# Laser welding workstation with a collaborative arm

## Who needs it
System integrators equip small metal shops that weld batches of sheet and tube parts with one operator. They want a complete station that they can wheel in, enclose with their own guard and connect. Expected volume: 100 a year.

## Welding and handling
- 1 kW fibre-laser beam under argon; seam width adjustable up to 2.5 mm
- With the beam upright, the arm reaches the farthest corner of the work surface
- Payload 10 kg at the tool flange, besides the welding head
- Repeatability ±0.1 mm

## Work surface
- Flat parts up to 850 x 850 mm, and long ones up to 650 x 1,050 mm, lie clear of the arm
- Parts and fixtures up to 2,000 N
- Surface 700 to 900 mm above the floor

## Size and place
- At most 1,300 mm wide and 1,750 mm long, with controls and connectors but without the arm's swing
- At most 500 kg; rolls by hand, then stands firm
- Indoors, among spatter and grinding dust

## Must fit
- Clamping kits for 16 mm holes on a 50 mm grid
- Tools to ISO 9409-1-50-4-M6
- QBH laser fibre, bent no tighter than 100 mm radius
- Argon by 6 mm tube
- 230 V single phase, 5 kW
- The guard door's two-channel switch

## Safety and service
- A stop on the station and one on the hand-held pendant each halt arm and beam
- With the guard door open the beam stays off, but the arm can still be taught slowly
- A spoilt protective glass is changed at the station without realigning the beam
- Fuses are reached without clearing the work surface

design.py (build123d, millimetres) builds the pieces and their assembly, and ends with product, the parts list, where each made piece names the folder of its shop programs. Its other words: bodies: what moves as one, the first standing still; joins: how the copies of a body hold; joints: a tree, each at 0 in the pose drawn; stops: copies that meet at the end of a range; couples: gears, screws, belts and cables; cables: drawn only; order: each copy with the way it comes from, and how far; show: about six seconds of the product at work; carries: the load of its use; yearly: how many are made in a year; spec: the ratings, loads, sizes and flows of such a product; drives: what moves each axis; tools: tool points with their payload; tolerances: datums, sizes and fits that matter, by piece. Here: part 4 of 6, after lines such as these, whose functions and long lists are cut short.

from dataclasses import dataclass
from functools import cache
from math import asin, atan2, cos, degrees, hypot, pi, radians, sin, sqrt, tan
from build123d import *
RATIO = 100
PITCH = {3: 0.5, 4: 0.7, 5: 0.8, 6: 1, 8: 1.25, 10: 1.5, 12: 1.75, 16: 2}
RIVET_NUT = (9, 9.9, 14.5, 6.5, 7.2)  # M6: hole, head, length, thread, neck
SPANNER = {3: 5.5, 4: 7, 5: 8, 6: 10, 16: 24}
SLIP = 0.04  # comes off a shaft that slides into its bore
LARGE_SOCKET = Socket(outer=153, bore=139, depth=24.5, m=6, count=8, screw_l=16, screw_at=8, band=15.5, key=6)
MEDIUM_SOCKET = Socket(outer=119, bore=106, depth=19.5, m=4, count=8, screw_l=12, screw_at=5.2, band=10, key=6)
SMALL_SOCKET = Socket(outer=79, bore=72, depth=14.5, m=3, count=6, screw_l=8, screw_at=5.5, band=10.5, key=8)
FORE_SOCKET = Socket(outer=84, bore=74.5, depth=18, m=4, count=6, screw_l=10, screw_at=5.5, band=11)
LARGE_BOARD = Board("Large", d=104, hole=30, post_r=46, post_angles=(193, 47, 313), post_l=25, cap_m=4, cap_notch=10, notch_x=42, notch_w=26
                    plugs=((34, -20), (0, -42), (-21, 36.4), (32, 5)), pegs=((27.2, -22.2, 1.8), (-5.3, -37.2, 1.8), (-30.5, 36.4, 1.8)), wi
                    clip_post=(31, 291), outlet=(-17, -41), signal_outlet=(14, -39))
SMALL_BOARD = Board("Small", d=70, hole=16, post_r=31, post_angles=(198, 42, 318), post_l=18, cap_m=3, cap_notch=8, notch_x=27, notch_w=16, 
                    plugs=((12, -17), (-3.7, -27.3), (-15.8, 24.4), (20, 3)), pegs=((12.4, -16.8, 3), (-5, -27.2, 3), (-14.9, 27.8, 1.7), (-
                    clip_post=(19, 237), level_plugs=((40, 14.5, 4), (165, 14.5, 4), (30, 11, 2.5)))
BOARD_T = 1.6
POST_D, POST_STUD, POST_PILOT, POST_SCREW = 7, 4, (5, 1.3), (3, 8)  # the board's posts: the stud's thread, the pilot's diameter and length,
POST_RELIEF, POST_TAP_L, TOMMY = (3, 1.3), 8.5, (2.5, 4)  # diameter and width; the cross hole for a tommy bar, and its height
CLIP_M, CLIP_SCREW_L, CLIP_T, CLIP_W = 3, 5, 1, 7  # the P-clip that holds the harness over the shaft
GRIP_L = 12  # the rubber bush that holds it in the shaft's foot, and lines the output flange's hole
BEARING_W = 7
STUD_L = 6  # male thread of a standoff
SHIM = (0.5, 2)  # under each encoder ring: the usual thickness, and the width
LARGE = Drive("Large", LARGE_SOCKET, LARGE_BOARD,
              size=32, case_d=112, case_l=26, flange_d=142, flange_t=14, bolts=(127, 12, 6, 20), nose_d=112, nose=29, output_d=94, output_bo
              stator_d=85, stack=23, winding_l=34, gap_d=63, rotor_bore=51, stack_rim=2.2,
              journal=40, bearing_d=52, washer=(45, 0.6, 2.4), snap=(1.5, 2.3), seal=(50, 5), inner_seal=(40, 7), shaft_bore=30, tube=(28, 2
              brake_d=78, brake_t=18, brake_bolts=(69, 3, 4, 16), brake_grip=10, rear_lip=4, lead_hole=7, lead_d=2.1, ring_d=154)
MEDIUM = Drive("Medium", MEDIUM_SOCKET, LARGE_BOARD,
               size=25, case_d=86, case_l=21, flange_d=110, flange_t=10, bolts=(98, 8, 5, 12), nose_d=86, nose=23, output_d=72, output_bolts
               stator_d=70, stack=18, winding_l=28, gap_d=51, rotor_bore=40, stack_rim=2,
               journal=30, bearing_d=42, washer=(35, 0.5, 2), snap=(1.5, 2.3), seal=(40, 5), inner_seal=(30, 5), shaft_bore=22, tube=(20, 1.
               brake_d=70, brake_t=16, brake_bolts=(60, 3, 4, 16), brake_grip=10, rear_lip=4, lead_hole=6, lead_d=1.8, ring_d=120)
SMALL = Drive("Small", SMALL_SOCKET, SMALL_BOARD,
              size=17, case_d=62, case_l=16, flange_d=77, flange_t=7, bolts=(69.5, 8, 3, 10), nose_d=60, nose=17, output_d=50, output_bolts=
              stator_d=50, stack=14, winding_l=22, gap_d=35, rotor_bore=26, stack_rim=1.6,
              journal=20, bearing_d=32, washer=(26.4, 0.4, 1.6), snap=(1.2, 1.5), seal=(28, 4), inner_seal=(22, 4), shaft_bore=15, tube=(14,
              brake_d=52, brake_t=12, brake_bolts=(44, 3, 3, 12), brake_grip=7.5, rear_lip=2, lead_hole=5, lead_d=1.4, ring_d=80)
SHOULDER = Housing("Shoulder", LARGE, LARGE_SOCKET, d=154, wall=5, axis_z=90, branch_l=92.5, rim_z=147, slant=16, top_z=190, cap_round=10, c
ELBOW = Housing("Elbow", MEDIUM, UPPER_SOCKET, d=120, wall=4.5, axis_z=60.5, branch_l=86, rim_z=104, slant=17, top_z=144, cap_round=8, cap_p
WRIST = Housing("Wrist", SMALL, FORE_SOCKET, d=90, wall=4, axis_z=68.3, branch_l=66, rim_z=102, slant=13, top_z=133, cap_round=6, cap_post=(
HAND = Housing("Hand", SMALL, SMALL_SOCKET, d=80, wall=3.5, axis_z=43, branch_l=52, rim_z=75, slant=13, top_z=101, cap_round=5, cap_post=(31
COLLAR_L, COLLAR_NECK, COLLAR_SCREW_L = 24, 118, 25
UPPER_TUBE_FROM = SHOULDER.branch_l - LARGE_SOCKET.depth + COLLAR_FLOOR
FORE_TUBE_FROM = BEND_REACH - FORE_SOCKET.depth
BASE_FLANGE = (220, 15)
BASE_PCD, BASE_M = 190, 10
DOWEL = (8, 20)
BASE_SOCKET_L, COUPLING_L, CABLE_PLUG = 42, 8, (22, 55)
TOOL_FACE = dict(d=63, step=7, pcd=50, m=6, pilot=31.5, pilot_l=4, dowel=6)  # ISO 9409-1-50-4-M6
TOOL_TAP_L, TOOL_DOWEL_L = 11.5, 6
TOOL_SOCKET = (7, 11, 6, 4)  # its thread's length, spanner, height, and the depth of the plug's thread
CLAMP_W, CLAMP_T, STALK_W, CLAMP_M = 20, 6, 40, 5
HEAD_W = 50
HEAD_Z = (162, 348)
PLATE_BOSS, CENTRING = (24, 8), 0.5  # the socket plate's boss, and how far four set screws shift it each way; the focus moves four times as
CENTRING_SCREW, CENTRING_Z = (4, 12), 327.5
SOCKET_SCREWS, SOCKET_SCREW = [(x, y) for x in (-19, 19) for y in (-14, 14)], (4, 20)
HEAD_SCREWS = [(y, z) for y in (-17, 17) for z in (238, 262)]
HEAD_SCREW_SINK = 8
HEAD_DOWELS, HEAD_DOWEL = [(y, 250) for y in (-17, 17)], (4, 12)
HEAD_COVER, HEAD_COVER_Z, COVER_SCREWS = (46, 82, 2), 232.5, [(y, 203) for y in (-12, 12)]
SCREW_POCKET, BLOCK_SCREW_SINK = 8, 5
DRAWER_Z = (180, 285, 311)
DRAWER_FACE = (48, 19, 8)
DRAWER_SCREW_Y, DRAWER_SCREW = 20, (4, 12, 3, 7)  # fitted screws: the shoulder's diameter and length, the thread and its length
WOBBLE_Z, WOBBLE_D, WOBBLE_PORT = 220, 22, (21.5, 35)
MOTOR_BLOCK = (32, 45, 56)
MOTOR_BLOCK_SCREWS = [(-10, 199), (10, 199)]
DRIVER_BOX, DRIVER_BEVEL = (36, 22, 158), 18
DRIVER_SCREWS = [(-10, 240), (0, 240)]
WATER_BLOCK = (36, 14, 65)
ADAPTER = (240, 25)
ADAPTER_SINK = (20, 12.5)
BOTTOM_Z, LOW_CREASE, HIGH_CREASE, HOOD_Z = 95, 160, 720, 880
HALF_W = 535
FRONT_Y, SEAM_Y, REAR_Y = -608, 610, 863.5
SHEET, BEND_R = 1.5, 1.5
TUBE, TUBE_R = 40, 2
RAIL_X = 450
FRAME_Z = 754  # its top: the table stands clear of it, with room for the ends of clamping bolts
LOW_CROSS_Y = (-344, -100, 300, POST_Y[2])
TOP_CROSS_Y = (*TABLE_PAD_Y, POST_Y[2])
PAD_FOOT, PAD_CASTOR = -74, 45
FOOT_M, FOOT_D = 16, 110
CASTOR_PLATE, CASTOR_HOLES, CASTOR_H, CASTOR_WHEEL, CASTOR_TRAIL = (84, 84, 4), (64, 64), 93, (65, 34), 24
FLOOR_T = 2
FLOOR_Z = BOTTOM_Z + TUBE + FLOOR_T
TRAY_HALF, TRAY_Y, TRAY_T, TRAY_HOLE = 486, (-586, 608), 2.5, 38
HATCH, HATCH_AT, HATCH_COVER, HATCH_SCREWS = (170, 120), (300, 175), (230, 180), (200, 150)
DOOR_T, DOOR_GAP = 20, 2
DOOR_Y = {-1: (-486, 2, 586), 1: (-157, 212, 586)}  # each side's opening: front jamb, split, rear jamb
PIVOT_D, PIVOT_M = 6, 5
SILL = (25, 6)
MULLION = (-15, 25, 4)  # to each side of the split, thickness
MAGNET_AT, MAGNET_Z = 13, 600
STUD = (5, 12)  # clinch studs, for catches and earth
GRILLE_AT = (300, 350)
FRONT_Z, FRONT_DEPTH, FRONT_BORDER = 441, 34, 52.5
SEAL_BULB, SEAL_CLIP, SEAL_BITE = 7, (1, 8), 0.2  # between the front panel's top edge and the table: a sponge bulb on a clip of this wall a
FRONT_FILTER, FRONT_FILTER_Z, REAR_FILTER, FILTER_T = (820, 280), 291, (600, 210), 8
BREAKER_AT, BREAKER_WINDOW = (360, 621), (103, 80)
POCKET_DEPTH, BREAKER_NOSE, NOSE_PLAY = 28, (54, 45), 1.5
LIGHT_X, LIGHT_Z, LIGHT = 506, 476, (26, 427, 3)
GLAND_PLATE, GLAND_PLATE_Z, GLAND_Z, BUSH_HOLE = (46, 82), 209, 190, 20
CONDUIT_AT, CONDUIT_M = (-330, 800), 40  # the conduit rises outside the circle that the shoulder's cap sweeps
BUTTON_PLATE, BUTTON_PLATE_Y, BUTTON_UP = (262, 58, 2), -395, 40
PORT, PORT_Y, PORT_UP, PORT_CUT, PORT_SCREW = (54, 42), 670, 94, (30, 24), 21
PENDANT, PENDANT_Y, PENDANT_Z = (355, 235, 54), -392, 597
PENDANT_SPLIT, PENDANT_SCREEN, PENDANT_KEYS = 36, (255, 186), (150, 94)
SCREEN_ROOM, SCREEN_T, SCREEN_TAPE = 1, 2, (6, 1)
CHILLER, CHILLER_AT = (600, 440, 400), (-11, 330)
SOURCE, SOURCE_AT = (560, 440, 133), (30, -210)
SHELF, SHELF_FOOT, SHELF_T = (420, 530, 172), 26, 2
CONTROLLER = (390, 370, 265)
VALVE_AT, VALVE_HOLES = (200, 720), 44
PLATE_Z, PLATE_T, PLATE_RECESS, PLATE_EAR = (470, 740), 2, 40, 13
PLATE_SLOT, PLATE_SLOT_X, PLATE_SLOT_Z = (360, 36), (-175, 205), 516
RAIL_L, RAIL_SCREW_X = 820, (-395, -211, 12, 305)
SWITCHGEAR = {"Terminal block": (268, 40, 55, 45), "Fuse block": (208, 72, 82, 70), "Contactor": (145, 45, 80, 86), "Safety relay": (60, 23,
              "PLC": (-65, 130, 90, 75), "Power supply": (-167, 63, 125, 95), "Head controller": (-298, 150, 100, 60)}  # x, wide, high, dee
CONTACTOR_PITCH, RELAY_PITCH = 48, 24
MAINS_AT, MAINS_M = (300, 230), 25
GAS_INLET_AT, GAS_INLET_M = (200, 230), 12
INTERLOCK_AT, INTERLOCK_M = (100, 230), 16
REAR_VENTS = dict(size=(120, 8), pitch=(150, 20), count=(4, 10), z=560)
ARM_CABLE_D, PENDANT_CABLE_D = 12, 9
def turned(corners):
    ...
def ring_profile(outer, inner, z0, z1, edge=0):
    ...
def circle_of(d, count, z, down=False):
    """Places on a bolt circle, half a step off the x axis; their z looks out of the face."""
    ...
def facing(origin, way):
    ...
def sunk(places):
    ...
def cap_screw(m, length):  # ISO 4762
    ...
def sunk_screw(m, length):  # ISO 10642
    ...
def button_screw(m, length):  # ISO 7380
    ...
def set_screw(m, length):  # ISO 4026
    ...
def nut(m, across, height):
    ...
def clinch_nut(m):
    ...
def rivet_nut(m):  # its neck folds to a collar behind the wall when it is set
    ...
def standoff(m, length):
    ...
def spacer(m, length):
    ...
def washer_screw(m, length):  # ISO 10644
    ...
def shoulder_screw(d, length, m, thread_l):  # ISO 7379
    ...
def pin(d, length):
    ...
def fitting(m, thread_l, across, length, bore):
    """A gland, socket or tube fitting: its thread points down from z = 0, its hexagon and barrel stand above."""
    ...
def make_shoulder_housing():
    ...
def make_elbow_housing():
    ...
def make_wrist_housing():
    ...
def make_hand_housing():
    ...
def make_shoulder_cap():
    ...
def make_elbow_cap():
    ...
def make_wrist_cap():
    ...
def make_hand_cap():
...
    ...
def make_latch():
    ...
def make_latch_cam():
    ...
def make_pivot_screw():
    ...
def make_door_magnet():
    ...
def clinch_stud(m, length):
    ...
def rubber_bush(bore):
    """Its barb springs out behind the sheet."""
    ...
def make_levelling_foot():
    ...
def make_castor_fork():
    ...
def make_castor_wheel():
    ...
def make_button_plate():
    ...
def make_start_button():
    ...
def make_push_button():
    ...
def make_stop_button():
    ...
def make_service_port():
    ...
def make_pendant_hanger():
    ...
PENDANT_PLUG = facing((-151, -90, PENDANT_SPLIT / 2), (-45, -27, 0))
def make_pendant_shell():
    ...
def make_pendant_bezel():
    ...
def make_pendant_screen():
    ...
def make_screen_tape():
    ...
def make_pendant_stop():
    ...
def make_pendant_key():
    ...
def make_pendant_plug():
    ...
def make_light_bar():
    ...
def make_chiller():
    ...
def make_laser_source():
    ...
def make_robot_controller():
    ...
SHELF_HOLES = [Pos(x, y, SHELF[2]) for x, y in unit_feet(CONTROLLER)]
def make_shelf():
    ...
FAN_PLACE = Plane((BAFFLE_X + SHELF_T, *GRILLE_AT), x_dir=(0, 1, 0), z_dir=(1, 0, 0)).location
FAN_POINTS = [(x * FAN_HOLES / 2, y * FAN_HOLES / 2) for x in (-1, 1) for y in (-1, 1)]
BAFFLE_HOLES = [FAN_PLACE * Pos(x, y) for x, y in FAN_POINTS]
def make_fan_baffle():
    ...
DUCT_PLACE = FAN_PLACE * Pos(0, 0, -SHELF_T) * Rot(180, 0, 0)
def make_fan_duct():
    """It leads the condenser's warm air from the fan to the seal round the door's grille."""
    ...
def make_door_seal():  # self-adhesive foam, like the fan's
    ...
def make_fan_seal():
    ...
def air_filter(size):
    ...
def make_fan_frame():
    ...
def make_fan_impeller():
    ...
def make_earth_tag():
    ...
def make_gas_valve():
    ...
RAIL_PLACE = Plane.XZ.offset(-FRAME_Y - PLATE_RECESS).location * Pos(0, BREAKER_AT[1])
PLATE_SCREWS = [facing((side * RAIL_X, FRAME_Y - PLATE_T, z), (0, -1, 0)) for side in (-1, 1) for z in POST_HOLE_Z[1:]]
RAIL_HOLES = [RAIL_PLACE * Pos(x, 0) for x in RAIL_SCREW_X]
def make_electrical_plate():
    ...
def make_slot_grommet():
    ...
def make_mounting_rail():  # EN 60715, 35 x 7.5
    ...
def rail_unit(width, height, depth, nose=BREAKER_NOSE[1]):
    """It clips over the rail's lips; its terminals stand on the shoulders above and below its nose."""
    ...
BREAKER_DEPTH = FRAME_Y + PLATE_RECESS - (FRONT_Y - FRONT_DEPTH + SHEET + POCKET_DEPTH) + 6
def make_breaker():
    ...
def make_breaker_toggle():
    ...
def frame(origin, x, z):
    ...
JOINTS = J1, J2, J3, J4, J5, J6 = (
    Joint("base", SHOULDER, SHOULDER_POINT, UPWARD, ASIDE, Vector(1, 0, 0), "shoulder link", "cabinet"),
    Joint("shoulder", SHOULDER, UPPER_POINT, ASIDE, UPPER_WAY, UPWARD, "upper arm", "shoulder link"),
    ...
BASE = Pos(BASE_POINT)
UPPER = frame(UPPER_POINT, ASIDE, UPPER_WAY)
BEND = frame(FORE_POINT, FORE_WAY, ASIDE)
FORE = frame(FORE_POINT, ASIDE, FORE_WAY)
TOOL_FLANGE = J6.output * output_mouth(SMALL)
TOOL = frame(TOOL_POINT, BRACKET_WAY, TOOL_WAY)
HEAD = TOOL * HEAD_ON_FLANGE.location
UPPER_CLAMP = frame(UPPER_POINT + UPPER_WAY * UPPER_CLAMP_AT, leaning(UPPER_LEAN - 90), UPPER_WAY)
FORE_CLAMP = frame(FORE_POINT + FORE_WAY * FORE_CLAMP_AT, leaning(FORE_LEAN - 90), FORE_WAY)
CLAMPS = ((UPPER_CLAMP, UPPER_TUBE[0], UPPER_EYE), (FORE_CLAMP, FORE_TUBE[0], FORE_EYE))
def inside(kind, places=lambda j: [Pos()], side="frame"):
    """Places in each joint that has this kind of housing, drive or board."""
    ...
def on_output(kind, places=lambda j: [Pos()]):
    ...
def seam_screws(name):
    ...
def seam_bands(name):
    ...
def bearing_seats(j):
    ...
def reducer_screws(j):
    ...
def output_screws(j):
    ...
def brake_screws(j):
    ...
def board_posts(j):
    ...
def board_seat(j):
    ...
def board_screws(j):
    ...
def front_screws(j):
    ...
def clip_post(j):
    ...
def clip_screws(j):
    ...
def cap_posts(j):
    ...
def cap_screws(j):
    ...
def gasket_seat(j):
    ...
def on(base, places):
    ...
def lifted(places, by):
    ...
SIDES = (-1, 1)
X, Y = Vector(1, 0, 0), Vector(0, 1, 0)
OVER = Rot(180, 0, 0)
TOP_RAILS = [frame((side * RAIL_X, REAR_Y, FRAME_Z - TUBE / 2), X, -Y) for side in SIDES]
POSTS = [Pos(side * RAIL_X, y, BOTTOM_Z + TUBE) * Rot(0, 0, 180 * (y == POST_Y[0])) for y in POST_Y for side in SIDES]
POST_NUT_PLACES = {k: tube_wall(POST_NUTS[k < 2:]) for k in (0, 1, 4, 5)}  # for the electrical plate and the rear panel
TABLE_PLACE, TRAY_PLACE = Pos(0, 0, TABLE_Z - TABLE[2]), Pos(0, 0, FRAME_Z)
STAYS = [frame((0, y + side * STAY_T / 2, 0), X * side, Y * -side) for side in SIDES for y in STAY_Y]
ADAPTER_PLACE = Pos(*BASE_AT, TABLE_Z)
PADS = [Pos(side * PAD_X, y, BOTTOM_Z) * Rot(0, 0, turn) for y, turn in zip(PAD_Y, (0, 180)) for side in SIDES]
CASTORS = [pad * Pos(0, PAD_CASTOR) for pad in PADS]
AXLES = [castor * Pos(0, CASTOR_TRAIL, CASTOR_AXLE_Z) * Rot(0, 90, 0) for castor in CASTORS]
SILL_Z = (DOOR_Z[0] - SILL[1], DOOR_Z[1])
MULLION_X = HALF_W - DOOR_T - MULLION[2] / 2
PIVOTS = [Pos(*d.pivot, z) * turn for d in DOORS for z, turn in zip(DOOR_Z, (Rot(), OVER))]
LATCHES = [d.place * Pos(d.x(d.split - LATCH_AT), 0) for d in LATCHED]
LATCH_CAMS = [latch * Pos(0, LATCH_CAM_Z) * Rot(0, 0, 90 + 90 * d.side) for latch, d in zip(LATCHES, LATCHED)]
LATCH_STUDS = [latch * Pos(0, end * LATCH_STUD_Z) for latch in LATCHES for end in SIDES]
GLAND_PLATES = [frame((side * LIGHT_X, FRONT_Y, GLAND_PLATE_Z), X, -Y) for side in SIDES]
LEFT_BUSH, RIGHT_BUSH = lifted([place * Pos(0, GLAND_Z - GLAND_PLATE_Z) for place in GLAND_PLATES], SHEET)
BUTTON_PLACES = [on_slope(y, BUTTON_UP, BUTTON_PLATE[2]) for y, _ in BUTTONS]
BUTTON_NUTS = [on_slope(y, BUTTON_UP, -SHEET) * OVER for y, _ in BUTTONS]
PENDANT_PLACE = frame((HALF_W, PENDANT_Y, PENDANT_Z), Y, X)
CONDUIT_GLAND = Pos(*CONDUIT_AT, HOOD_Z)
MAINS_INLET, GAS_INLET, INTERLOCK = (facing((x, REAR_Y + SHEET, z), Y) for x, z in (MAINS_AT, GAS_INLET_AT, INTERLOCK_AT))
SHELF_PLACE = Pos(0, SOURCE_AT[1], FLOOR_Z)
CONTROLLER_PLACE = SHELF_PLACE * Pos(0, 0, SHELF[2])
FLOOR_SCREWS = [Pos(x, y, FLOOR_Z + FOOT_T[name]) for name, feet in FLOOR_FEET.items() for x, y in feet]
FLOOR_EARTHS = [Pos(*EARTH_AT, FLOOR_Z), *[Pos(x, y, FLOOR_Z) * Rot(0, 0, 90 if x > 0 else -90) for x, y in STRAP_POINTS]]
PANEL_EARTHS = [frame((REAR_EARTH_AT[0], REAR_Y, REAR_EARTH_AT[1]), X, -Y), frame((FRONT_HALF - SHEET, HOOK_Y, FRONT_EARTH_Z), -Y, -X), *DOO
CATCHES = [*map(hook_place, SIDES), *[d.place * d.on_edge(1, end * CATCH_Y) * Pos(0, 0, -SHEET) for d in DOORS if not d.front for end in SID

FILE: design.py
ARM_PLUG = BASE * BASE_PLUG * Pos(0, 0, BASE_SOCKET_L - COUPLING_L)
WOBBLE = HEAD * frame((0, 0, WOBBLE_Z), X, Y)


def on_rail(name, shift=0):
    return RAIL_PLACE * Pos(SWITCHGEAR[name][0] + shift, 0)


def behind(place, t):
    """The far face of a sheet, for a nut."""
    return place * Pos(0, 0, -t) * OVER


def sills(side):
    return [Pos(side * (HALF_W - SHEET - SILL[0] / 2), (DOOR_Y[side][0] + DOOR_Y[side][2]) / 2, z) * Rot(0, 0, 90 - 90 * side) for z in SILL_Z]


def at(places, piece):
    return [place * piece for place in places]


if __name__ == "__main__":
    assembly = Compound(children=[
        # Frame
        *at([frame((side * RAIL_X, REAR_Y, BOTTOM_Z + TUBE / 2), -X, -Y) for side in SIDES], make_bottom_rail()),  # Bottom rail
        *at(TOP_RAILS, make_top_rail()),  # Top rail
        *at([rail * place for rail in TOP_RAILS for place in tube_wall(TOP_RAIL_NUTS)], rivet_nut(6)),  # Tray nut
        *at([frame((-CROSS_LENGTH / 2, y, z), -Y, X) for z, ys in ((BOTTOM_Z + TUBE / 2, LOW_CROSS_Y), (FRAME_Z - TUBE / 2, TOP_CROSS_Y)) for y in ys], make_cross_tube()),  # Cross tube
        *at(POSTS, make_frame_post()),  # Frame post
        *at([POSTS[k] * place for k, places in POST_NUT_PLACES.items() for place in places], rivet_nut(6)),  # Post nut
        *at(PADS, make_corner_pad()),  # Corner pad
        Pos() * make_floor(),  # Floor-1
        *at([TRAY_PLACE * Pos(x, y) for x, y in TABLE_POINTS], make_table_pad()),  # Table pad
        *at([pad * Pos(0, PAD_FOOT, -BOTTOM_Z) for pad in PADS], make_levelling_foot()),  # Levelling foot
        *at([pad * Pos(0, PAD_FOOT) * OVER for pad in PADS], nut(FOOT_M, SPANNER[FOOT_M], 8)),  # Foot nut
        *at(CASTORS, make_castor_fork()),  # Castor fork
        *at(AXLES, make_castor_wheel()),  # Castor wheel
        *at([castor * Pos(x, y, -CASTOR_PLATE[2]) * OVER for castor in CASTORS for x, y in CASTOR_POINTS], cap_screw(8, 16)),  # Castor screw
        # Shell
        Pos() * make_left_side_panel(),  # Left side panel-1
        Pos() * make_right_side_panel(),  # Right side panel-1
        *at(STAYS, make_shell_stay()),  # Shell stay
        Pos() * make_left_rear_side(),  # Left rear side-1
        Pos() * make_right_rear_side(),  # Right rear side-1
        Pos() * make_hood(),  # Hood-1
        Pos() * make_left_corner_post(),  # Left corner post-1
        Pos() * make_right_corner_post(),  # Right corner post-1
        *at(GLAND_PLATES, make_gland_plate()),  # Gland plate
        Pos() * make_front_panel(),  # Front panel-1
        FRONT_EDGE * make_front_seal_clip(),  # Front seal clip-1
        FRONT_EDGE * make_front_seal(),  # Front seal-1
        frame((BREAKER_AT[0], FRONT_Y - FRONT_DEPTH + SHEET + POCKET_DEPTH, BREAKER_AT[1]), X, -Y) * make_breaker_pocket(),  # Breaker pocket-1
        *at([behind(place, SHEET + FLOOR_T) for place in FRONT_SCREWS], clinch_nut(5)),  # Front nut
        *at(FRONT_SCREWS, button_screw(5, 8)),  # Front screw
        *at(CATCHES, clinch_stud(*STUD)),  # Catch stud
        frame((0, FRONT_Y - FRONT_DEPTH + SHEET, FRONT_FILTER_Z), X, Y) * air_filter(FRONT_FILTER),  # Front filter-1
        frame((0, REAR_Y, REAR_VENTS["z"]), X, -Y) * air_filter(REAR_FILTER),  # Rear filter-1
        Pos() * make_rear_panel(),  # Rear panel-1
        *at([facing((x, REAR_Y + SHEET, z), Y) for x, z in REAR_SCREWS], button_screw(6, 20)),  # Rear screw
        *at([frame((side * LIGHT_X, FRONT_Y + SHEET, LIGHT_Z), X, -Y) for side in SIDES], make_light_diffuser()),  # Light diffuser
        *at([frame((side * LIGHT_X, FRONT_Y + SHEET, LIGHT_Z), -X, Y) for side in SIDES], make_light_bar()),  # Light bar
        LEFT_BUSH * rubber_bush(0),  # Blanking plug-1
        RIGHT_BUSH * rubber_bush(PENDANT_CABLE_D),  # Cable bush-1
        BASE_CABLE_PLACE * rubber_bush(ARM_CABLE_D),  # Arm cable bush-1
        CONDUIT_GLAND * make_conduit_gland(),  # Conduit gland-1
        behind(CONDUIT_GLAND, SHEET) * nut(CONDUIT_M, 46, 5),  # Conduit gland nut-1
        MAINS_INLET * fitting(MAINS_M, 9, 32, 30, 15),  # Mains inlet-1
        behind(MAINS_INLET, SHEET) * nut(MAINS_M, 30, 4),  # Mains inlet nut-1
        GAS_INLET * fitting(GAS_INLET_M, 14, 17, 14, 6.2),  # Gas inlet-1
        behind(GAS_INLET, SHEET) * nut(GAS_INLET_M, 17, 4),  # Gas inlet nut-1
        INTERLOCK * fitting(INTERLOCK_M, 9, 19, 14, 8),  # Interlock socket-1
        behind(INTERLOCK, SHEET) * nut(INTERLOCK_M, 19, 3),  # Interlock nut-1
        # Doors
        *at(sills(-1), make_left_sill()),  # Left sill
        *at(sills(1), make_right_sill()),  # Right sill
        *at([frame((side * MULLION_X - MULLION[2] / 2, DOOR_Y[side][1] + sum(MULLION[:2]) / 2, DOOR_MID), Y, X) for side in SIDES], make_mullion()),  # Mullion
        *at([facing((side * (HALF_W - DOOR_T), DOOR_Y[side][1] + MAGNET_AT, MAGNET_Z), X * side) for side in SIDES], make_door_magnet()),  # Door magnet
        DOORS[0].place * make_left_front_door(),  # Left front door-1
        DOORS[1].place * make_left_rear_door(),  # Left rear door-1
        DOORS[2].place * make_right_front_door(),  # Right front door-1
        DOORS[3].place * make_right_rear_door(),  # Right rear door-1
        frame((SHEET - HALF_W, *GRILLE_AT), Y, X) * make_door_seal(),  # Door seal-1
        *at(PIVOTS, make_pivot_screw()),  # Pivot screw
        *at(PIVOTS[::2], turned(ring_profile(12, 6.4, 0, DOOR_GAP))),  # Door washer
        *at(LATCHES, make_latch()),  # Latch
        *at(LATCH_CAMS, make_latch_cam()),  # Latch cam
        *at(LATCH_STUDS, clinch_stud(4, 10)),  # Latch stud
        *at(lifted(LATCH_STUDS, SHEET + 2), nut(4, SPANNER[4], 3.2)),  # Latch nut
        # Controls
        on_slope(BUTTON_PLATE_Y, BUTTON_UP) * make_button_plate(),  # Button plate-1
        BUTTON_PLACES[0] * make_start_button(),  # Start button-1
        *at(BUTTON_PLACES[1:-1], make_push_button()),  # Push button
        BUTTON_PLACES[-1] * make_stop_button(),  # Emergency stop-1
        *at([BUTTON_NUTS[0], BUTTON_NUTS[-1]], nut(22, 25, 3)),  # Large button nut
        *at(BUTTON_NUTS[1:-1], nut(16, 19, 2.5)),  # Small button nut
        on_slope(PORT_Y, PORT_UP) * make_service_port(),  # Service port-1
        *at(button_screw_places(BUTTON_PLATE[2]) + port_screw_places(2), button_screw(3, 6)),  # Plate screw
        *at([behind(place, SHEET) for place in button_screw_places() + port_screw_places()], clinch_nut(3)),  # Plate nut
        Pos(HALF_W, PENDANT_Y) * make_pendant_hanger(),  # Pendant hanger-1
        PENDANT_PLACE * make_pendant_shell(),  # Pendant shell-1
        PENDANT_PLACE * make_pendant_bezel(),  # Pendant bezel-1
        PENDANT_PLACE * Pos(0, -4, PENDANT[2] - SCREEN_T) * make_pendant_screen(),  # Pendant screen-1
        PENDANT_PLACE * Pos(0, -4, PENDANT[2] - SCREEN_T - SCREEN_TAPE[1]) * make_screen_tape(),  # Screen tape-1
        PENDANT_PLACE * Pos(-PENDANT_KEYS[0], PENDANT_KEYS[1], PENDANT[2]) * make_pendant_stop(),  # Pendant stop-1
        PENDANT_PLACE * Pos(*PENDANT_KEYS, PENDANT[2]) * make_pendant_key(),  # Pendant key-1
        PENDANT_PLACE * PENDANT_PLUG * make_pendant_plug(),  # Pendant plug-1
        # Inside the cabinet
        Pos(*CHILLER_AT, FLOOR_Z) * make_chiller(),  # Chiller-1
        Pos(*SOURCE_AT, FLOOR_Z) * make_laser_source(),  # Laser source-1
        SHELF_PLACE * make_shelf(),  # Shelf-1
        CONTROLLER_PLACE * make_robot_controller(),  # Robot controller-1
        Pos() * make_fan_baffle(),  # Fan baffle-1
        DUCT_PLACE * make_fan_duct(),  # Fan duct-1
        frame((CHILLER_AT[0] - CHILLER[0] / 2, *GRILLE_AT), Y, -X) * make_fan_seal(),  # Fan seal-1
        FAN_PLACE * make_fan_frame(),  # Fan frame-1
        FAN_PLACE * make_fan_impeller(),  # Fan impeller-1
        Pos(*VALVE_AT, FLOOR_Z) * make_gas_valve(),  # Gas valve-1
        *at(FLOOR_SCREWS, cap_screw(5, 8)),  # Floor screw
        *at([CONTROLLER_PLACE * Pos(x, y, 3) for x, y in unit_feet(CONTROLLER)], cap_screw(5, 8)),  # Controller screw
        *at([FAN_PLACE * Pos(x, y, 3) for x, y in FAN_POINTS], cap_screw(5, 10)),  # Fan screw
        *at([behind(Pos(x, y, FLOOR_Z), FLOOR_T) for x, y in FLOOR_HOLES], clinch_nut(5)),  # Floor nut
        *at([behind(SHELF_PLACE * place, SHELF_T) for place in SHELF_HOLES], clinch_nut(5)),  # Shelf nut
        *at([behind(place, SHELF_T + SHEET) for place in BAFFLE_HOLES], clinch_nut(5)),  # Duct nut
        *at([behind(place, PLATE_T) for place in RAIL_HOLES], clinch_nut(5)),  # Rail nut
        *at(FLOOR_EARTHS + PANEL_EARTHS, make_earth_tag()),  # Earth tag
        *at(lifted(FLOOR_EARTHS + PANEL_EARTHS, 1), turned(ring_profile(10, 5.3, 0, 0.6))),  # Toothed washer
        *at(lifted(FLOOR_EARTHS, 1.6), cap_screw(5, 8)),  # Earth screw
        *at(lifted(PANEL_EARTHS, -SHEET), clinch_stud(*STUD)),  # Earth stud
        *at(lifted(PANEL_EARTHS, 1.6), nut(5, SPANNER[5], 4.7)),  # Earth nut
        Pos() * make_electrical_plate(),  # Electrical plate-1
        *at(PLATE_SCREWS, button_screw(6, 20)),  # Electrical plate screw
        *at([RAIL_PLACE * Pos(x, PLATE_SLOT_Z - BREAKER_AT[1]) for x in PLATE_SLOT_X], make_slot_grommet()),  # Slot grommet
        RAIL_PLACE * make_mounting_rail(),  # Mounting rail-1
        *at([RAIL_PLACE * Pos(x, 0, 1) for x in RAIL_SCREW_X], button_screw(5, 8)),  # Rail screw
        RAIL_PLACE * Pos(BREAKER_AT[0], 0) * make_breaker(),  # Breaker-1
        RAIL_PLACE * Pos(BREAKER_AT[0], 0, BREAKER_DEPTH) * make_breaker_toggle(),  # Breaker toggle-1
        on_rail("Terminal block") * rail_unit(*SWITCHGEAR["Terminal block"][1:]),  # Terminal block-1
        on_rail("Fuse block") * rail_unit(*SWITCHGEAR["Fuse block"][1:]),  # Fuse block-1
        *at([on_rail("Contactor"), on_rail("Contactor", -CONTACTOR_PITCH)], rail_unit(*SWITCHGEAR["Contactor"][1:])),  # Contactor
        *at([on_rail("Safety relay"), on_rail("Safety relay", -RELAY_PITCH)], rail_unit(*SWITCHGEAR["Safety relay"][1:])),  # Safety relay
        on_rail("PLC") * rail_unit(*SWITCHGEAR["PLC"][1:]),  # PLC-1
        on_rail("Power supply") * rail_unit(*SWITCHGEAR["Power supply"][1:]),  # Power supply-1
        on_rail("Head controller") * rail_unit(*SWITCHGEAR["Head controller"][1:]),  # Head controller-1
        # Tray, table and base
        TRAY_PLACE * make_spatter_tray(),  # Spatter tray-1
        *at([TRAY_PLACE * Pos(x, y, TRAY_T) for x, y in TRAY_POINTS], cap_screw(6, 20)),  # Tray screw
        TRAY_PLACE * Pos(*HATCH_AT, -TRAY_T) * make_hatch_cover(),  # Hatch cover-1
        *at([TRAY_PLACE * Pos(x, y, TRAY_T) for x, y in HATCH_POINTS], clinch_nut(5)),  # Hatch nut
        *at([TRAY_PLACE * Pos(x, y, -TRAY_T) * OVER for x, y in HATCH_POINTS], cap_screw(5, 8)),  # Hatch screw
        TABLE_PLACE * make_table(),  # Table-1
        *at(on(TABLE_PLACE, sunk(TABLE_SCREWS)), sunk_screw(8, 30)),  # Table screw
        ADAPTER_PLACE * make_adapter_plate(),  # Adapter plate-1
        *at([ADAPTER_PLACE * Pos(x, y, ADAPTER[1] - ADAPTER_SINK[1]) for x, y in ADAPTER_POINTS], cap_screw(12, 25)),  # Adapter screw
        *at(on(BASE, dowel_places(-DOWEL[1] / 2)), pin(*DOWEL)),  # Base dowel
        BASE * make_base(),  # Base-1
        *at(on(BASE, circle_of(BASE_PCD, 4, BASE_FLANGE[1])), cap_screw(BASE_M, 30)),  # Base screw
        BASE * BASE_PLUG * make_base_connector(),  # Base connector-1
        ARM_PLUG * make_arm_plug(),  # Arm plug-1
        # Links
        *at(inside(SHOULDER), make_shoulder_housing()),  # Shoulder housing
        *at(inside(ELBOW), make_elbow_housing()),  # Elbow housing
        *at(inside(WRIST), make_wrist_housing()),  # Wrist housing
        *at(inside(HAND), make_hand_housing()),  # Hand housing
        *at(inside(SHOULDER), make_shoulder_cap()),  # Shoulder cap
        *at(inside(ELBOW), make_elbow_cap()),  # Elbow cap
        *at(inside(WRIST), make_wrist_cap()),  # Wrist cap
        *at(inside(HAND), make_hand_cap()),  # Hand cap
        *at(inside(SHOULDER, gasket_seat), make_shoulder_gasket()),  # Shoulder gasket
        *at(inside(ELBOW, gasket_seat), make_elbow_gasket()),  # Elbow gasket
        *at(inside(WRIST, gasket_seat), make_wrist_gasket()),  # Wrist gasket
        *at(inside(HAND, gasket_seat), make_hand_gasket()),  # Hand gasket
        *at(inside(SHOULDER, cap_posts), standoff(LARGE_BOARD.cap_m, SHOULDER.cap_post[1])),  # Shoulder cap post
        *at(inside(ELBOW, cap_posts), standoff(LARGE_BOARD.cap_m, ELBOW.cap_post[1])),  # Elbow cap post
        *at(inside(WRIST, cap_posts), standoff(SMALL_BOARD.cap_m, WRIST.cap_post[1])),  # Wrist cap post
        *at(inside(HAND, cap_posts), standoff(SMALL_BOARD.cap_m, HAND.cap_post[1])),  # Hand cap post
        *at(inside(LARGE_BOARD, cap_screws), button_screw(LARGE_BOARD.cap_m, 12)),  # Large cap screw
        *at(inside(SMALL_BOARD, cap_screws), button_screw(SMALL_BOARD.cap_m, 10)),  # Small cap screw
        J2.mouth * make_shoulder_collar(),  # Shoulder collar-1
        UPPER * Pos(0, 0, UPPER_TUBE_FROM) * make_upper_tube(),  # Upper tube-1
        BEND * make_elbow_bend(),  # Elbow bend-1
        FORE * Pos(0, 0, FORE_TUBE_FROM) * make_forearm_tube(),  # Forearm tube-1
        TOOL_FLANGE * make_tool_flange(),  # Tool flange-1
        TOOL_FLANGE * TOOL_PLUG * make_tool_connector(),  # Tool connector-1
        TOOL_FLANGE * TOOL_PLUG * Pos(0, 0, TOOL_SOCKET[2]) * make_tool_connector_cap(),  # Tool connector cap-1
        TOOL_FLANGE * TOOL_BOARD * make_tool_board(),  # Tool board-1
        *at(on(TOOL_FLANGE, lifted(TOOL_BOARD_TAPS, BOARD_T)), washer_screw(*POST_SCREW)),  # Tool board screw
        *at(seam_screws("Large socket screw"), sunk_screw(LARGE_SOCKET.m, LARGE_SOCKET.screw_l)),  # Large socket screw
        *at(seam_screws("Collar screw"), sunk_screw(LARGE_SOCKET.m, COLLAR_SCREW_L)),  # Collar screw
        *at(seam_screws("Medium socket screw"), sunk_screw(MEDIUM_SOCKET.m, MEDIUM_SOCKET.screw_l)),  # Medium socket screw
        *at(seam_screws("Tube screw"), sunk_screw(FORE_SOCKET.m, FORE_SOCKET.screw_l)),  # Tube screw
        *at(seam_screws("Small socket screw"), sunk_screw(SMALL_SOCKET.m, SMALL_SOCKET.screw_l)),  # Small socket screw
        *at(seam_bands("Large black band"), make_large_seam_band()),  # Large black band
        *at(seam_bands("Large orange band"), make_large_seam_band()),  # Large orange band
        *at(seam_bands("Collar band"), make_collar_band()),  # Collar band
        *at(seam_bands("Medium black band"), make_medium_black_band()),  # Medium black band
        *at(seam_bands("Medium orange band"), make_medium_seam_band()),  # Medium orange band
        *at(seam_bands("Forearm band"), make_forearm_band()),  # Forearm band
        *at(seam_bands("Small orange band"), make_small_seam_band()),  # Small orange band
        *at(seam_bands("Small black band"), make_small_seam_band()),  # Small black band
        UPPER_CLAMP * make_upper_clamp(),  # Upper clamp-1
        FORE_CLAMP * make_forearm_clamp(),  # Forearm clamp-1

        *at([clamp * clamp_screw_place(d) for clamp, d, _ in CLAMPS], cap_screw(CLAMP_M, 20)),  # Clamp screw
        *at([clamp * eye_place(eye) for clamp, _, eye in CLAMPS], make_conduit_eye()),  # Conduit eye
        # Boards
        *at(inside(LARGE_BOARD, board_posts), make_large_board_post()),  # Large board post
        *at(inside(SMALL_BOARD, board_posts), make_small_board_post()),  # Small board post
        *at(inside(LARGE_BOARD, board_seat), make_large_driver_board()),  # Large driver board
        *at(inside(SMALL_BOARD, board_seat), make_small_driver_board()),  # Small driver board
        *at([j.frame * place for j in JOINTS for place in read_head_places(j.drive)], make_read_head()),  # Read head
        *at([j.frame * place for j in JOINTS for place in board_screws(j)], washer_screw(*POST_SCREW)),  # Board screw
        *at(inside(SHOULDER, clip_post), spacer(CLIP_M, SHOULDER.clip[1])),  # Shoulder clip post
        *at(inside(ELBOW, clip_post), spacer(CLIP_M, ELBOW.clip[1])),  # Elbow clip post
        *at(inside(SMALL, clip_post), spacer(CLIP_M, WRIST.clip[1])),  # Wrist clip post
        *at([j.frame * clip_seat(j.housing) for j in JOINTS[:2]], harness_clip(SHOULDER)),  # Wide harness clip
        *at([j.frame * clip_seat(j.housing) for j in JOINTS[2:]], harness_clip(WRIST)),  # Narrow harness clip
        *at([j.frame * place for j in JOINTS for place in clip_screws(j)], button_screw(CLIP_M, CLIP_SCREW_L)),  # Clip screw
        # Large drives
        *at(inside(LARGE), stator(LARGE)),  # Large stator
        *at(inside(LARGE), winding(LARGE)),  # Large winding
        *at(inside(LARGE), rotor(LARGE)),  # Large rotor
        *at(inside(LARGE), make_large_rotor_shaft()),  # Large rotor shaft
        *at(inside(LARGE, bearing_seats), bearing_inner(LARGE)),  # Large bearing inner ring
        *at(inside(LARGE, bearing_seats), bearing_outer(LARGE)),  # Large bearing outer ring
        *at(inside(LARGE), bore_ring(LARGE)),  # Large bore ring
        *at(inside(LARGE), shaft_ring(LARGE)),  # Large shaft ring
        *at(inside(LARGE), wave_washer(LARGE)),  # Large wave washer
        *at(inside(LARGE), tail_bush(LARGE)),  # Large tail bush
        *at(inside(LARGE), make_large_front_flange()),  # Large front flange
        *at(inside(LARGE, front_screws), sunk_screw(*LARGE.front_bolts[2:])),  # Large front screw
        *at(inside(LARGE), shaft_seal(LARGE)),  # Large shaft seal
        *at(inside(LARGE), inner_seal(LARGE)),  # Large inner seal
        *at(inside(LARGE), wave_generator(LARGE)),  # Large wave generator
        *at(inside(LARGE), circular_spline(LARGE)),  # Large circular spline
        *at(on_output(LARGE), flexspline(LARGE)),  # Large flexspline
        *at(inside(LARGE), output_bearing_outer(LARGE)),  # Large cross roller outer ring
        *at(on_output(LARGE), output_bearing_inner(LARGE)),  # Large cross roller inner ring
        *at(inside(LARGE, reducer_screws), cap_screw(*LARGE.bolts[2:])),  # Large reducer screw
        *at(inside(LARGE), make_large_seam_ring()),  # Large seam ring
        *at(on_output(LARGE), make_large_output_flange()),  # Large output flange
        *at(on_output(LARGE), make_large_output_shaft()),  # Large output shaft
        *at(on_output(LARGE, output_screws), sunk_screw(*LARGE.output_bolts[2:])),  # Large output screw
        *at(inside(LARGE), brake(LARGE)),  # Large brake
        *at(inside(LARGE), brake_disc(LARGE)),  # Large brake disc
        *at(inside(LARGE), brake_hub(LARGE)),  # Large brake hub
        *at(inside(LARGE, brake_screws), cap_screw(*LARGE.brake_bolts[2:])),  # Large brake screw
        *at(inside(LARGE), motor_encoder_ring(LARGE)),  # Large motor encoder ring
        *at(on_output(LARGE), output_encoder_ring(LARGE)),  # Large output encoder ring
        *at(inside(LARGE), motor_shim(LARGE)),  # Large motor shim
        *at(on_output(LARGE), output_shim(LARGE)),  # Large output shim
        *at(on_output(LARGE), harness_grip(SHOULDER)),  # Large harness bush
        # Medium drives
        *at(inside(MEDIUM), stator(MEDIUM)),  # Medium stator
        *at(inside(MEDIUM), winding(MEDIUM)),  # Medium winding
        *at(inside(MEDIUM), rotor(MEDIUM)),  # Medium rotor
        *at(inside(MEDIUM), make_medium_rotor_shaft()),  # Medium rotor shaft
        *at(inside(MEDIUM, bearing_seats), bearing_inner(MEDIUM)),  # Medium bearing inner ring
        *at(inside(MEDIUM, bearing_seats), bearing_outer(MEDIUM)),  # Medium bearing outer ring
        *at(inside(MEDIUM), bore_ring(MEDIUM)),  # Medium bore ring
        *at(inside(MEDIUM), shaft_ring(MEDIUM)),  # Medium shaft ring
        *at(inside(MEDIUM), wave_washer(MEDIUM)),  # Medium wave washer
        *at(inside(MEDIUM), tail_bush(MEDIUM)),  # Medium tail bush
        *at(inside(MEDIUM), make_medium_front_flange()),  # Medium front flange
        *at(inside(MEDIUM, front_screws), sunk_screw(*MEDIUM.front_bolts[2:])),  # Medium front screw
        *at(inside(MEDIUM), shaft_seal(MEDIUM)),  # Medium shaft seal
        *at(inside(MEDIUM), inner_seal(MEDIUM)),  # Medium inner seal
        *at(inside(MEDIUM), wave_generator(MEDIUM)),  # Medium wave generator
        *at(inside(MEDIUM), circular_spline(MEDIUM)),  # Medium circular spline
        *at(on_output(MEDIUM), flexspline(MEDIUM)),  # Medium flexspline
        *at(inside(MEDIUM), output_bearing_outer(MEDIUM)),  # Medium cross roller outer ring
        *at(on_output(MEDIUM), output_bearing_inner(MEDIUM)),  # Medium cross roller inner ring
        *at(inside(MEDIUM, reducer_screws), cap_screw(*MEDIUM.bolts[2:])),  # Medium reducer screw
        *at(inside(MEDIUM), make_medium_seam_ring()),  # Medium seam ring
        *at(on_output(MEDIUM), make_medium_output_flange()),  # Medium output flange
        *at(on_output(MEDIUM), make_medium_output_shaft()),  # Medium output shaft
        *at(on_output(MEDIUM, output_screws), sunk_screw(*MEDIUM.output_bolts[2:])),  # Medium output screw
        *at(inside(MEDIUM), brake(MEDIUM)),  # Medium brake
        *at(inside(MEDIUM), brake_disc(MEDIUM)),  # Medium brake disc
        *at(inside(MEDIUM), brake_hub(MEDIUM)),  # Medium brake hub
        *at(inside(MEDIUM, brake_screws), cap_screw(*MEDIUM.brake_bolts[2:])),  # Medium brake screw
        *at(inside(MEDIUM), motor_encoder_ring(MEDIUM)),  # Medium motor encoder ring
        *at(on_output(MEDIUM), output_encoder_ring(MEDIUM)),  # Medium output encoder ring
        *at(inside(MEDIUM), motor_shim(MEDIUM)),  # Medium motor shim
        *at(on_output(MEDIUM), output_shim(MEDIUM)),  # Medium output shim
        *at(on_output(MEDIUM), harness_grip(ELBOW)),  # Medium harness bush
        # Small drives
        *at(inside(SMALL), stator(SMALL)),  # Small stator
        *at(inside(SMALL), winding(SMALL)),  # Small winding
        *at(inside(SMALL), rotor(SMALL)),  # Small rotor
        *at(inside(SMALL), make_small_rotor_shaft()),  # Small rotor shaft
        *at(inside(SMALL, bearing_seats), bearing_inner(SMALL)),  # Small bearing inner ring
        *at(inside(SMALL, bearing_seats), bearing_outer(SMALL)),  # Small bearing outer ring
        *at(inside(SMALL), bore_ring(SMALL)),  # Small bore ring
        *at(inside(SMALL), shaft_ring(SMALL)),  # Small shaft ring
        *at(inside(SMALL), wave_washer(SMALL)),  # Small wave washer
        *at(inside(SMALL), tail_bush(SMALL)),  # Small tail bush
        *at(inside(SMALL), make_small_front_flange()),  # Small front flange
        *at(inside(SMALL, front_screws), sunk_screw(*SMALL.front_bolts[2:])),  # Small front screw
        *at(inside(SMALL), shaft_seal(SMALL)),  # Small shaft seal
        *at(inside(SMALL), inner_seal(SMALL)),  # Small inner seal
        *at(inside(SMALL), wave_generator(SMALL)),  # Small wave generator
        *at(inside(SMALL), circular_spline(SMALL)),  # Small circular spline
        *at(on_output(SMALL), flexspline(SMALL)),  # Small flexspline
        *at(inside(SMALL), output_bearing_outer(SMALL)),  # Small cross roller outer ring
        *at(on_output(SMALL), output_bearing_inner(SMALL)),  # Small cross roller inner ring
        *at(inside(SMALL, reducer_screws), cap_screw(*SMALL.bolts[2:])),  # Small reducer screw
        *at(inside(SMALL), make_small_seam_ring()),  # Small seam ring
        *at(on_output(SMALL), make_small_output_flange()),  # Small output flange
        *at(on_output(SMALL), make_small_output_shaft()),  # Small output shaft
        *at(on_output(SMALL, output_screws), sunk_screw(*SMALL.output_bolts[2:])),  # Small output screw
        *at(inside(SMALL), brake(SMALL)),  # Small brake
        *at(inside(SMALL), brake_disc(SMALL)),  # Small brake disc
        *at(inside(SMALL), brake_hub(SMALL)),  # Small brake hub
        *at(inside(SMALL, brake_screws), cap_screw(*SMALL.brake_bolts[2:])),  # Small brake screw
        *at(inside(SMALL), motor_encoder_ring(SMALL)),  # Small motor encoder ring
        *at(on_output(SMALL), output_encoder_ring(SMALL)),  # Small output encoder ring
        *at(inside(SMALL), motor_shim(SMALL)),  # Small motor shim
        *at(on_output(SMALL), output_shim(SMALL)),  # Small output shim
        *at(on_output(SMALL), harness_grip(WRIST)),  # Small harness bush
        # Welding head
        TOOL * Pos(BRACKET_DOWEL.position.X, 0, -TOOL_DOWEL_L) * pin(TOOL_FACE["dowel"], 2 * TOOL_DOWEL_L),  # Tool dowel-1
        TOOL * make_head_pilot(),  # Head pilot-1
        TOOL * make_head_bracket(),  # Head bracket-1
        *at(on(TOOL, BRACKET_HOLES), cap_screw(TOOL_FACE["m"], 20)),  # Bracket screw
        HEAD * make_head_body(),  # Head body-1
        *at(on(HEAD, on_head("x", HEAD_SCREWS, -HEAD_SCREW_SINK)), cap_screw(4, 50)),  # Head screw
        *at(on(HEAD, on_head("x", HEAD_DOWELS, -HEAD_W - HEAD_DOWEL[1] / 2)), pin(*HEAD_DOWEL)),  # Head dowel
        HEAD * frame((HEAD_W / 2, 0, HEAD_COVER_Z), Y, X) * make_head_cover(),  # Head cover-1
        *at(on(HEAD, on_head("x", COVER_SCREWS, HEAD_COVER[2])), button_screw(3, 8)),  # Cover screw
        *at([HEAD * Pos(0, 0, z) for z in DRAWER_Z[::2]], make_drawer()),  # Drawer
        HEAD * Pos(0, 0, DRAWER_Z[1]) * make_focus_drawer(),  # Focus drawer-1
        *at([HEAD * Pos(0, 0, z) for z in DRAWER_Z], make_drawer_seal()),  # Drawer seal
        HEAD * Pos(0, 0, DRAWER_Z[0]) * make_optic(),  # Cover glass-1
        HEAD * Pos(0, 0, DRAWER_Z[1]) * make_optic(),  # Focus lens-1
        HEAD * Pos(0, 0, DRAWER_Z[2]) * make_optic(),  # Collimating lens-1
        *at([HEAD * Pos(0, 0, z) for z in DRAWER_Z], make_optic_seal()),  # Optic seal
        *at([HEAD * Pos(0, 0, z) for z in DRAWER_Z], make_retaining_ring()),  # Retaining ring
        *at(on(HEAD, on_head("x", DRAWER_SCREWS, DRAWER_FACE[2])), shoulder_screw(*DRAWER_SCREW)),  # Drawer screw
        HEAD * make_motor_block(),  # Motor block-1
        *at(on(HEAD, on_head(1, MOTOR_BLOCK_SCREWS, MOTOR_BLOCK[1] - BLOCK_SCREW_SINK)), cap_screw(4, 50)),  # Motor block screw
        WOBBLE * make_wobble_motor(),  # Wobble motor-1
        WOBBLE * make_wobble_spindle(),  # Wobble spindle-1
        WOBBLE * make_wobble_plate(),  # Wobble plate-1
        HEAD * WOBBLE_SET_SCREW * Pos(0, 0, 5 + (WOBBLE_D - SLIP - MOTOR_BLOCK[0]) / 2) * set_screw(4, 5),  # Wobble set screw-1
        HEAD * make_wobble_driver(),  # Wobble driver-1
        *at(on(HEAD, on_head(1, DRIVER_SCREWS, MOTOR_BLOCK[1] + DRIVER_BOX[1])), cap_screw(3, 30)),  # Wobble driver screw
        HEAD * make_water_block(),  # Water block-1
        *at(on(HEAD, on_head(-1, WATER_SCREWS, WATER_BLOCK[1])), cap_screw(3, 20)),  # Water block screw
        HEAD * WATER_PLUG * fitting(5, 4, 7, 2.5, 0),  # Water plug-1
        *at(on(HEAD, WATER_PORTS + QBH_PORTS), fitting(5, 4, 10, 18, 3)),  # Tube fitting
        HEAD * GAS_PORT * make_gas_elbow(),  # Gas elbow-1
        HEAD * PURGE_PORT * make_gas_elbow(),  # Purge elbow-1
        HEAD * PURGE_PORT * GAS_MOUTH * make_purge_plug(),  # Purge plug-1
        HEAD * make_socket_plate(),  # Socket plate-1
        *at(on(HEAD, socket_screw_places(HEAD_Z[1] - BLOCK_SCREW_SINK)), cap_screw(*SOCKET_SCREW)),  # Socket plate screw
        *at(on(HEAD, lifted(CENTRING_HOLES, CENTRING_SCREW[1] + (PLATE_BOSS[0] - HEAD_W) / 2)), set_screw(*CENTRING_SCREW)),  # Centring screw
        HEAD * make_fibre_socket(),  # Fibre socket-1
        HEAD * make_nozzle_tube(),  # Nozzle tube-1
        HEAD * make_nozzle_tip(),  # Nozzle tip-1
    ])


# ================================================================ the product: pieces
ORANGE, BLACK, GREY, DARK = "#f07a28", "#26272a", "#d3d5da", "#4c4d50"
STEEL, SHEET_STEEL, ALLOY, SHEET_ALLOY, CASTING = "mild steel S235", "steel DC01", "aluminium 6061-T6", "aluminium 5052-H32", "aluminium A356"


def xyz(point):
    return [round(value, 4) for value in Vector(point)]


def way_of(place):
    return xyz(place.z_axis.direction)


def made(name, material, finish, folder=None, **more):
    return {name: {"folder": (folder or name).lower().replace(" ", "_"), "material": material, "finish": finish, **more}}


def bought(name, sold_as, finish=None, material=None, grams=None, threads=None):
    facts = {"bought": sold_as, "finish": finish, "material": material, "grams": grams, "threads": threads}
    return {name: {key: value for key, value in facts.items() if value}}


def thread(male, d, start, end, pitch=None, place=Pos()):
    ends = [xyz((place * Pos(0, 0, z)).position) for z in (start, end)]
    return {"male": male, "d": d, "pitch": pitch or PITCH[d], "from": ends[0], "to": ends[1]}


def screws(standard, names, finish="blackened steel"):
    return {name: {"bought": f"{standard} M{m}x{length}", "finish": finish} for name, (m, length) in names.items()}


def post(name, m, length):
    return bought(name, f"male-female hexagon standoff M{m} x {length} + {STUD_L}, steel", "zinc steel", "steel", threads=[thread(True, m, 0, -STUD_L), thread(False, m, length, length - 9)])


def board_pieces(b):
    top = b.post_l + POST_PILOT[1]
    return (made(f"{b.name} driver board", "FR4", "green plastic")
            | made(f"{b.name} board post", "brass C360", "brass", threads=[thread(True, POST_STUD, -POST_RELIEF[1], -STUD_L), thread(False, POST_SCREW[0], top, top - POST_TAP_L)]))


def panel_nut(name, m, pitch, height):
    return bought(name, f"thin panel nut M{m}x{pitch}", "nickel", "brass", threads=[thread(False, m, 0, height, pitch)])


@dataclass(frozen=True)
class Rating:
    """What a drive gives at the joint."""
    rated: float
    peak: float
    speed: float
    motor_torque: float
    motor_amps: float  # at the rated torque; wound so that it gives back 42 V at most at full speed
    motor_grams: tuple  # stack, windings, rotor
    reducer_torque: float
    brake_torque: float
    bearing: str
    preload: float


RATINGS = {LARGE: Rating(170, 420, 150, 2.4, 15, (291, 170, 191), 178, 5, "6808", 100),
           MEDIUM: Rating(85, 200, 180, 1.25, 9.5, (161, 110, 113), 87, 2.5, "6806", 75),
           SMALL: Rating(29, 65, 180, 0.42, 3.5, (69, 43, 49), 31, 0.8, "6804", 50)}


def drive_pieces(s):
    r, n = RATINGS[s], s.name
    motor = f"frameless torque motor {s.stator_d} x {s.stack}, bore {s.rotor_bore}, {r.motor_torque} N m, 48 V {r.motor_amps} A"
    reducer = f"strain wave reducer with crossed roller output bearing, size {s.size}, {RATIO} to 1, {r.reducer_torque} N m"
    spring_brake = f"hollow spring-applied brake with splined hub, {r.brake_torque} N m, 48 V, {s.brake_d} x {s.brake_t}"
    bearing = f"thin section ball bearing {r.bearing}-2RS C3, {s.journal} x {s.bearing_d} x {BEARING_W}"  # C3, since both rings of the front one are pressed
    washer = f"wave spring washer for bearing {r.bearing}, {s.bearing_d - 0.4} x {s.washer[0]} x {s.washer[1]}, {r.preload} N"
    places, m, depth = output_taps(s)
    return (bought(f"{n} stator", motor, "steel", "laminated silicon steel", r.motor_grams[0])
            | bought(f"{n} winding", motor, "copper", "copper, potted", r.motor_grams[1])
            | bought(f"{n} rotor", motor, "nickel", "steel ring with neodymium magnets", r.motor_grams[2])
            | made(f"{n} rotor shaft", "alloy steel 42CrMo4", "steel")
            | bought(f"{n} bearing inner ring", bearing, "steel", "bearing steel")
            | bought(f"{n} bearing outer ring", bearing, "steel", "bearing steel")
            | {f"{n} {part} ring": {"bought": f"snap ring {kind} {d}, {s.snap[0]} x {s.snap[1]}", "finish": "blackened steel", "material": "spring steel", "flexible": True}
               for part, kind, d in (("bore", "SB", s.bearing_d), ("shaft", "SW", s.journal))}
            | {f"{n} wave washer": {"bought": washer, "finish": "steel", "material": "spring steel", "flexible": True}}
            | bought(f"{n} tail bush", f"wrapped composite bush {s.tube[0]} x {s.bush[0]} x {s.bush[1]}, greased", "tin", "steel strip with bronze and PTFE lining")
            | made(f"{n} front flange", ALLOY, "aluminium")
            | bought(f"{n} shaft seal", f"radial shaft seal {s.journal} x {s.seal[0]} x {s.seal[1]}, NBR", "black rubber", "rubber NBR")
            | bought(f"{n} inner seal", "radial shaft seal {} x {} x {}, FKM".format(s.tube[0], *s.inner_seal), "black rubber", "rubber FKM")
            | {f"{n} {part}": {"bought": reducer, "finish": "steel", "material": "alloy steel"} for part in ("wave generator", "flexspline", "cross roller outer ring")}
            | bought(f"{n} circular spline", reducer, "steel", "alloy steel", threads=[thread(False, s.front_bolts[2], 0, -s.teeth_w, place=place) for place in front_places(s, 0)])
            | bought(f"{n} cross roller inner ring", reducer, "steel", "alloy steel", threads=[thread(False, m, 0, -depth, place=place) for place in places])
            | screws("ISO4762", {f"{n} reducer screw": s.bolts[2:], f"{n} brake screw": s.brake_bolts[2:]})
            | screws("ISO10642", {f"{n} output screw": s.output_bolts[2:], f"{n} front screw": s.front_bolts[2:]})
            | made(f"{n} seam ring", "PA12", f"{BLACK if s is MEDIUM else ORANGE} plastic")
            | made(f"{n} output flange", "aluminium 7075-T6", "aluminium")
            | made(f"{n} output shaft", "stainless steel 304", "stainless steel")
            | bought(f"{n} brake", spring_brake, "zinc steel", "steel")
            | bought(f"{n} brake disc", spring_brake, "brown plastic", "steel with bonded linings")
            | bought(f"{n} brake hub", spring_brake, "blackened steel", "steel C45")
            | bought(f"{n} motor encoder ring", f"magnetic encoder ring {s.board.motor_ring}, flatted bore {s.end_d}, push-on hub with spring clip", "blackened steel", "steel")
            | bought(f"{n} output encoder ring", f"absolute magnetic encoder ring {s.board.output_ring}, bore {s.ring_seat[0]}, keyed push-on hub with spring clip", "blackened steel", "steel")
            | merged(bought(f"{n} {side} shim", f"shim ring {d} x {d + 2 * SHIM[1]} x {SHIM[0]}, chosen from a set of 0.1 to 1", "stainless steel", "stainless steel")
                     for side, d in (("motor", s.end_d), ("output", s.ring_seat[0])))
            | bought(f"{n} harness bush", f"slit rubber cable bush for a bore of {s.tube[0] - 2 * s.tube[1]:g}, {GRIP_L} long", "black rubber", "rubber EPDM"))


def housing_pieces(h):
    return (made(f"{h.name} housing", CASTING, f"{ORANGE} paint") | made(f"{h.name} cap", "PC-ABS", f"{BLACK} plastic")
            | made(f"{h.name} gasket", "foam", "black rubber") | post(f"{h.name} cap post", h.drive.board.cap_m, h.cap_post[1]))


def merged(tables):
    return {name: facts for table in tables for name, facts in table.items()}


CASTOR = "swivel castor with brake, top plate 84 x 84, 65 x 34 nylon, 200 kg"
FAN = "axial fan 280 x 80 with external rotor motor and two finger guards, 230 V 85 W"
PENDANT_UNIT = "teach pendant with 12 inch touch screen, enabling switch and emergency stop, 24 V 15 W"
EDGE_SEAL = f"edge seal: clip for {SHEET} mm sheet with a bulb of {SEAL_BULB} in flame-retardant EPDM sponge, {2 * FRONT_HALF:g} long"
BREAKER = "miniature circuit breaker, 3 poles, C32, 400 V, with rail clip"
SWING_LATCH = "flush swing handle latch 116 x 28 with key lock and quarter-turn cam"
WOBBLE_MOTOR = "limited-angle wobble motor 22 x 40 with position sensor, 15 V 2 A, two coil and four sensor leads"
ARM_POLES = "4 x 20 A, two to a pole, earth and 3 signals, keyed"

# Every screw of the arm and the head, the doors' pivot screws and the magnets go in with threadlocker; fittings that stand in round faces, with thread sealant.
PIECES = merged([
    *[made(name, STEEL, f"{DARK} paint") for name in ("Bottom rail", "Top rail", "Cross tube", "Frame post", "Corner pad", "Table pad", "Shell stay")],
    made("Floor", SHEET_STEEL, f"{DARK} paint"),
    bought("Levelling foot", f"levelling foot {FOOT_D}, M{FOOT_M} stem, 800 kg", "zinc steel", "steel", 600, [thread(True, FOOT_M, 34, BOTTOM_Z + 28)]),
    bought("Foot nut", f"ISO4035 M{FOOT_M}"),
    bought("Castor fork", CASTOR, "zinc steel", "steel", 650), bought("Castor wheel", CASTOR, "black plastic", "PA6"),
    *[made(name, SHEET_STEEL, f"{GREY} paint") for name in ("Left side panel", "Right side panel", "Left rear side", "Right rear side", "Hood", "Left corner post",
                                                            "Right corner post", "Gland plate", "Rear panel", "Pendant hanger", *[d.name for d in DOORS])],
    *[made(name, STEEL, f"{GREY} paint") for name in ("Left sill", "Right sill", "Mullion")],
    made("Front panel", SHEET_STEEL, f"{DARK} paint"), made("Breaker pocket", SHEET_STEEL, f"{BLACK} paint"), made("Button plate", SHEET_STEEL, f"{BLACK} paint"),
    *[made(name, "galvanised steel DX51D", "zinc steel") for name in ("Shelf", "Fan baffle", "Fan duct", "Electrical plate")],
    *[made(name, SHEET_ALLOY, "aluminium") for name in ("Spatter tray", "Hatch cover", "Head cover")],
    *[made(name, "foam", "black rubber") for name in ("Door seal", "Fan seal")],
    *[bought(name, "dust filter G3 in a frame of magnet strip, {} x {} x {}".format(*size, FILTER_T), "black rubber", "filter foam and ferrite magnet strip", grams)
      for name, size, grams in (("Front filter", FRONT_FILTER, 320), ("Rear filter", REAR_FILTER, 210))],
    *[bought(name, "CLINCH M5") for name in ("Front nut", "Floor nut", "Shelf nut", "Duct nut", "Rail nut", "Hatch nut")], bought("Plate nut", "CLINCH M3"),
    *[bought(name, "blind rivet nut M6, reduced head, sheet 0.5-3, steel", "zinc steel", "steel", threads=[thread(False, 6, RIVET_NUT[3] - RIVET_NUT[2], -RIVET_NUT[2])]) for name in ("Tray nut", "Post nut")],
    bought("Latch stud", "STUD M4x10"), bought("Latch nut", "ISO4032 M4"),
    bought("Front seal", EDGE_SEAL, "black rubber", "foam"), {"Front seal clip": {"bought": EDGE_SEAL, "finish": "black plastic", "material": "PVC", "flexible": True}},
    made("Light diffuser", "acrylic", "#8ff5ee plastic"),
    bought("Light bar", "LED light bar, cyan, 24 V 5 W", "aluminium", "aluminium", 120),
    bought("Blanking plug", f"rubber blanking plug {BUSH_HOLE}", "black rubber", "rubber"),
    *[bought(name, f"rubber strain relief bush {BUSH_HOLE}, bore {d}", "black rubber", "rubber") for name, d in (("Cable bush", PENDANT_CABLE_D), ("Arm cable bush", ARM_CABLE_D))],
    bought("Conduit gland", f"conduit gland M{CONDUIT_M}x1.5, nickel-plated brass", "chrome", "brass", threads=[thread(True, CONDUIT_M, 0, -10, 1.5)]),
    bought("Mains inlet", f"panel power inlet M{MAINS_M}x1.5, L N PE, 230 V 32 A, keyed", "black plastic", "PA6", threads=[thread(True, MAINS_M, 0, -9, 1.5)]),
    bought("Gas inlet", f"bulkhead push-in fitting M{GAS_INLET_M}x1, 6 mm tube", "nickel", "brass", threads=[thread(True, GAS_INLET_M, 0, -14, 1)]),
    bought("Interlock socket", f"circular socket M{INTERLOCK_M}x1, 4 poles, keyed, for the guard door's switch", "nickel", "brass", threads=[thread(True, INTERLOCK_M, 0, -9, 1)]),
    panel_nut("Interlock nut", INTERLOCK_M, 1, 3), panel_nut("Conduit gland nut", CONDUIT_M, 1.5, 5), panel_nut("Mains inlet nut", MAINS_M, 1.5, 4), panel_nut("Gas inlet nut", GAS_INLET_M, 1, 4),
    panel_nut("Large button nut", 22, 1, 3), panel_nut("Small button nut", 16, 1, 2.5),
    bought("Door magnet", "pot magnet 14 with M4 stud, 30 N", "nickel", "steel", threads=[thread(True, 4, 0, -5)]),
    bought("Pivot screw", f"shoulder screw {PIVOT_D} x 4, M{PIVOT_M}", "stainless steel", "stainless steel", threads=[thread(True, PIVOT_M, 0, -7)]),
    bought("Door washer", f"nylon washer 6.4 x 12 x {DOOR_GAP}", "white plastic", "PA6"),
    bought("Latch", SWING_LATCH, f"{BLACK} paint", "zinc", 140), bought("Latch cam", SWING_LATCH, "zinc steel", "steel"),
    bought("Start button", "lit push button 22 mm with guard ring, green, 24 V, 1 NO", "#59c21e plastic", "PA6", threads=[thread(True, 22, 0, -14, 1)]),
    bought("Push button", "panel push button 16 mm, stainless, 24 V, 1 NO", "stainless steel", "stainless steel", 15, [thread(True, 16, 0, -14, 1)]),
    bought("Emergency stop", "emergency stop button 22 mm, 42 mm head, twist release, 2 NC", "#d8201c plastic", "PA6", threads=[thread(True, 22, 0, -14, 1)]),
    bought("Service port", "panel socket RJ45 with hinged lid", f"{BLACK} plastic", "PA6"),
    bought("Pendant shell", PENDANT_UNIT, f"{ORANGE} plastic", "PC-ABS", 900), bought("Pendant bezel", PENDANT_UNIT, f"{BLACK} plastic", "PC-ABS", 300),
    bought("Pendant screen", PENDANT_UNIT, "#6b6d72 plastic", "glass", 350), bought("Screen tape", PENDANT_UNIT, "black rubber", "foam"),
    bought("Pendant stop", PENDANT_UNIT, "#d8201c plastic", "PA6"),
    bought("Pendant key", PENDANT_UNIT, "stainless steel", "stainless steel"), bought("Pendant plug", PENDANT_UNIT, "chrome", "brass", 70),
    bought("Chiller", "rack water chiller, two circuits, 2.2 kW cooling, with flow and temperature alarm contact, 230 V 1100 W", "#e6e6e6 paint", "steel", 42000),
    bought("Laser source", "fibre laser source, 1 kW beam, water cooled, 230 V 3000 W, with QBH fibre and two-channel interlock", "#2f3b4c paint", "steel", 24000),
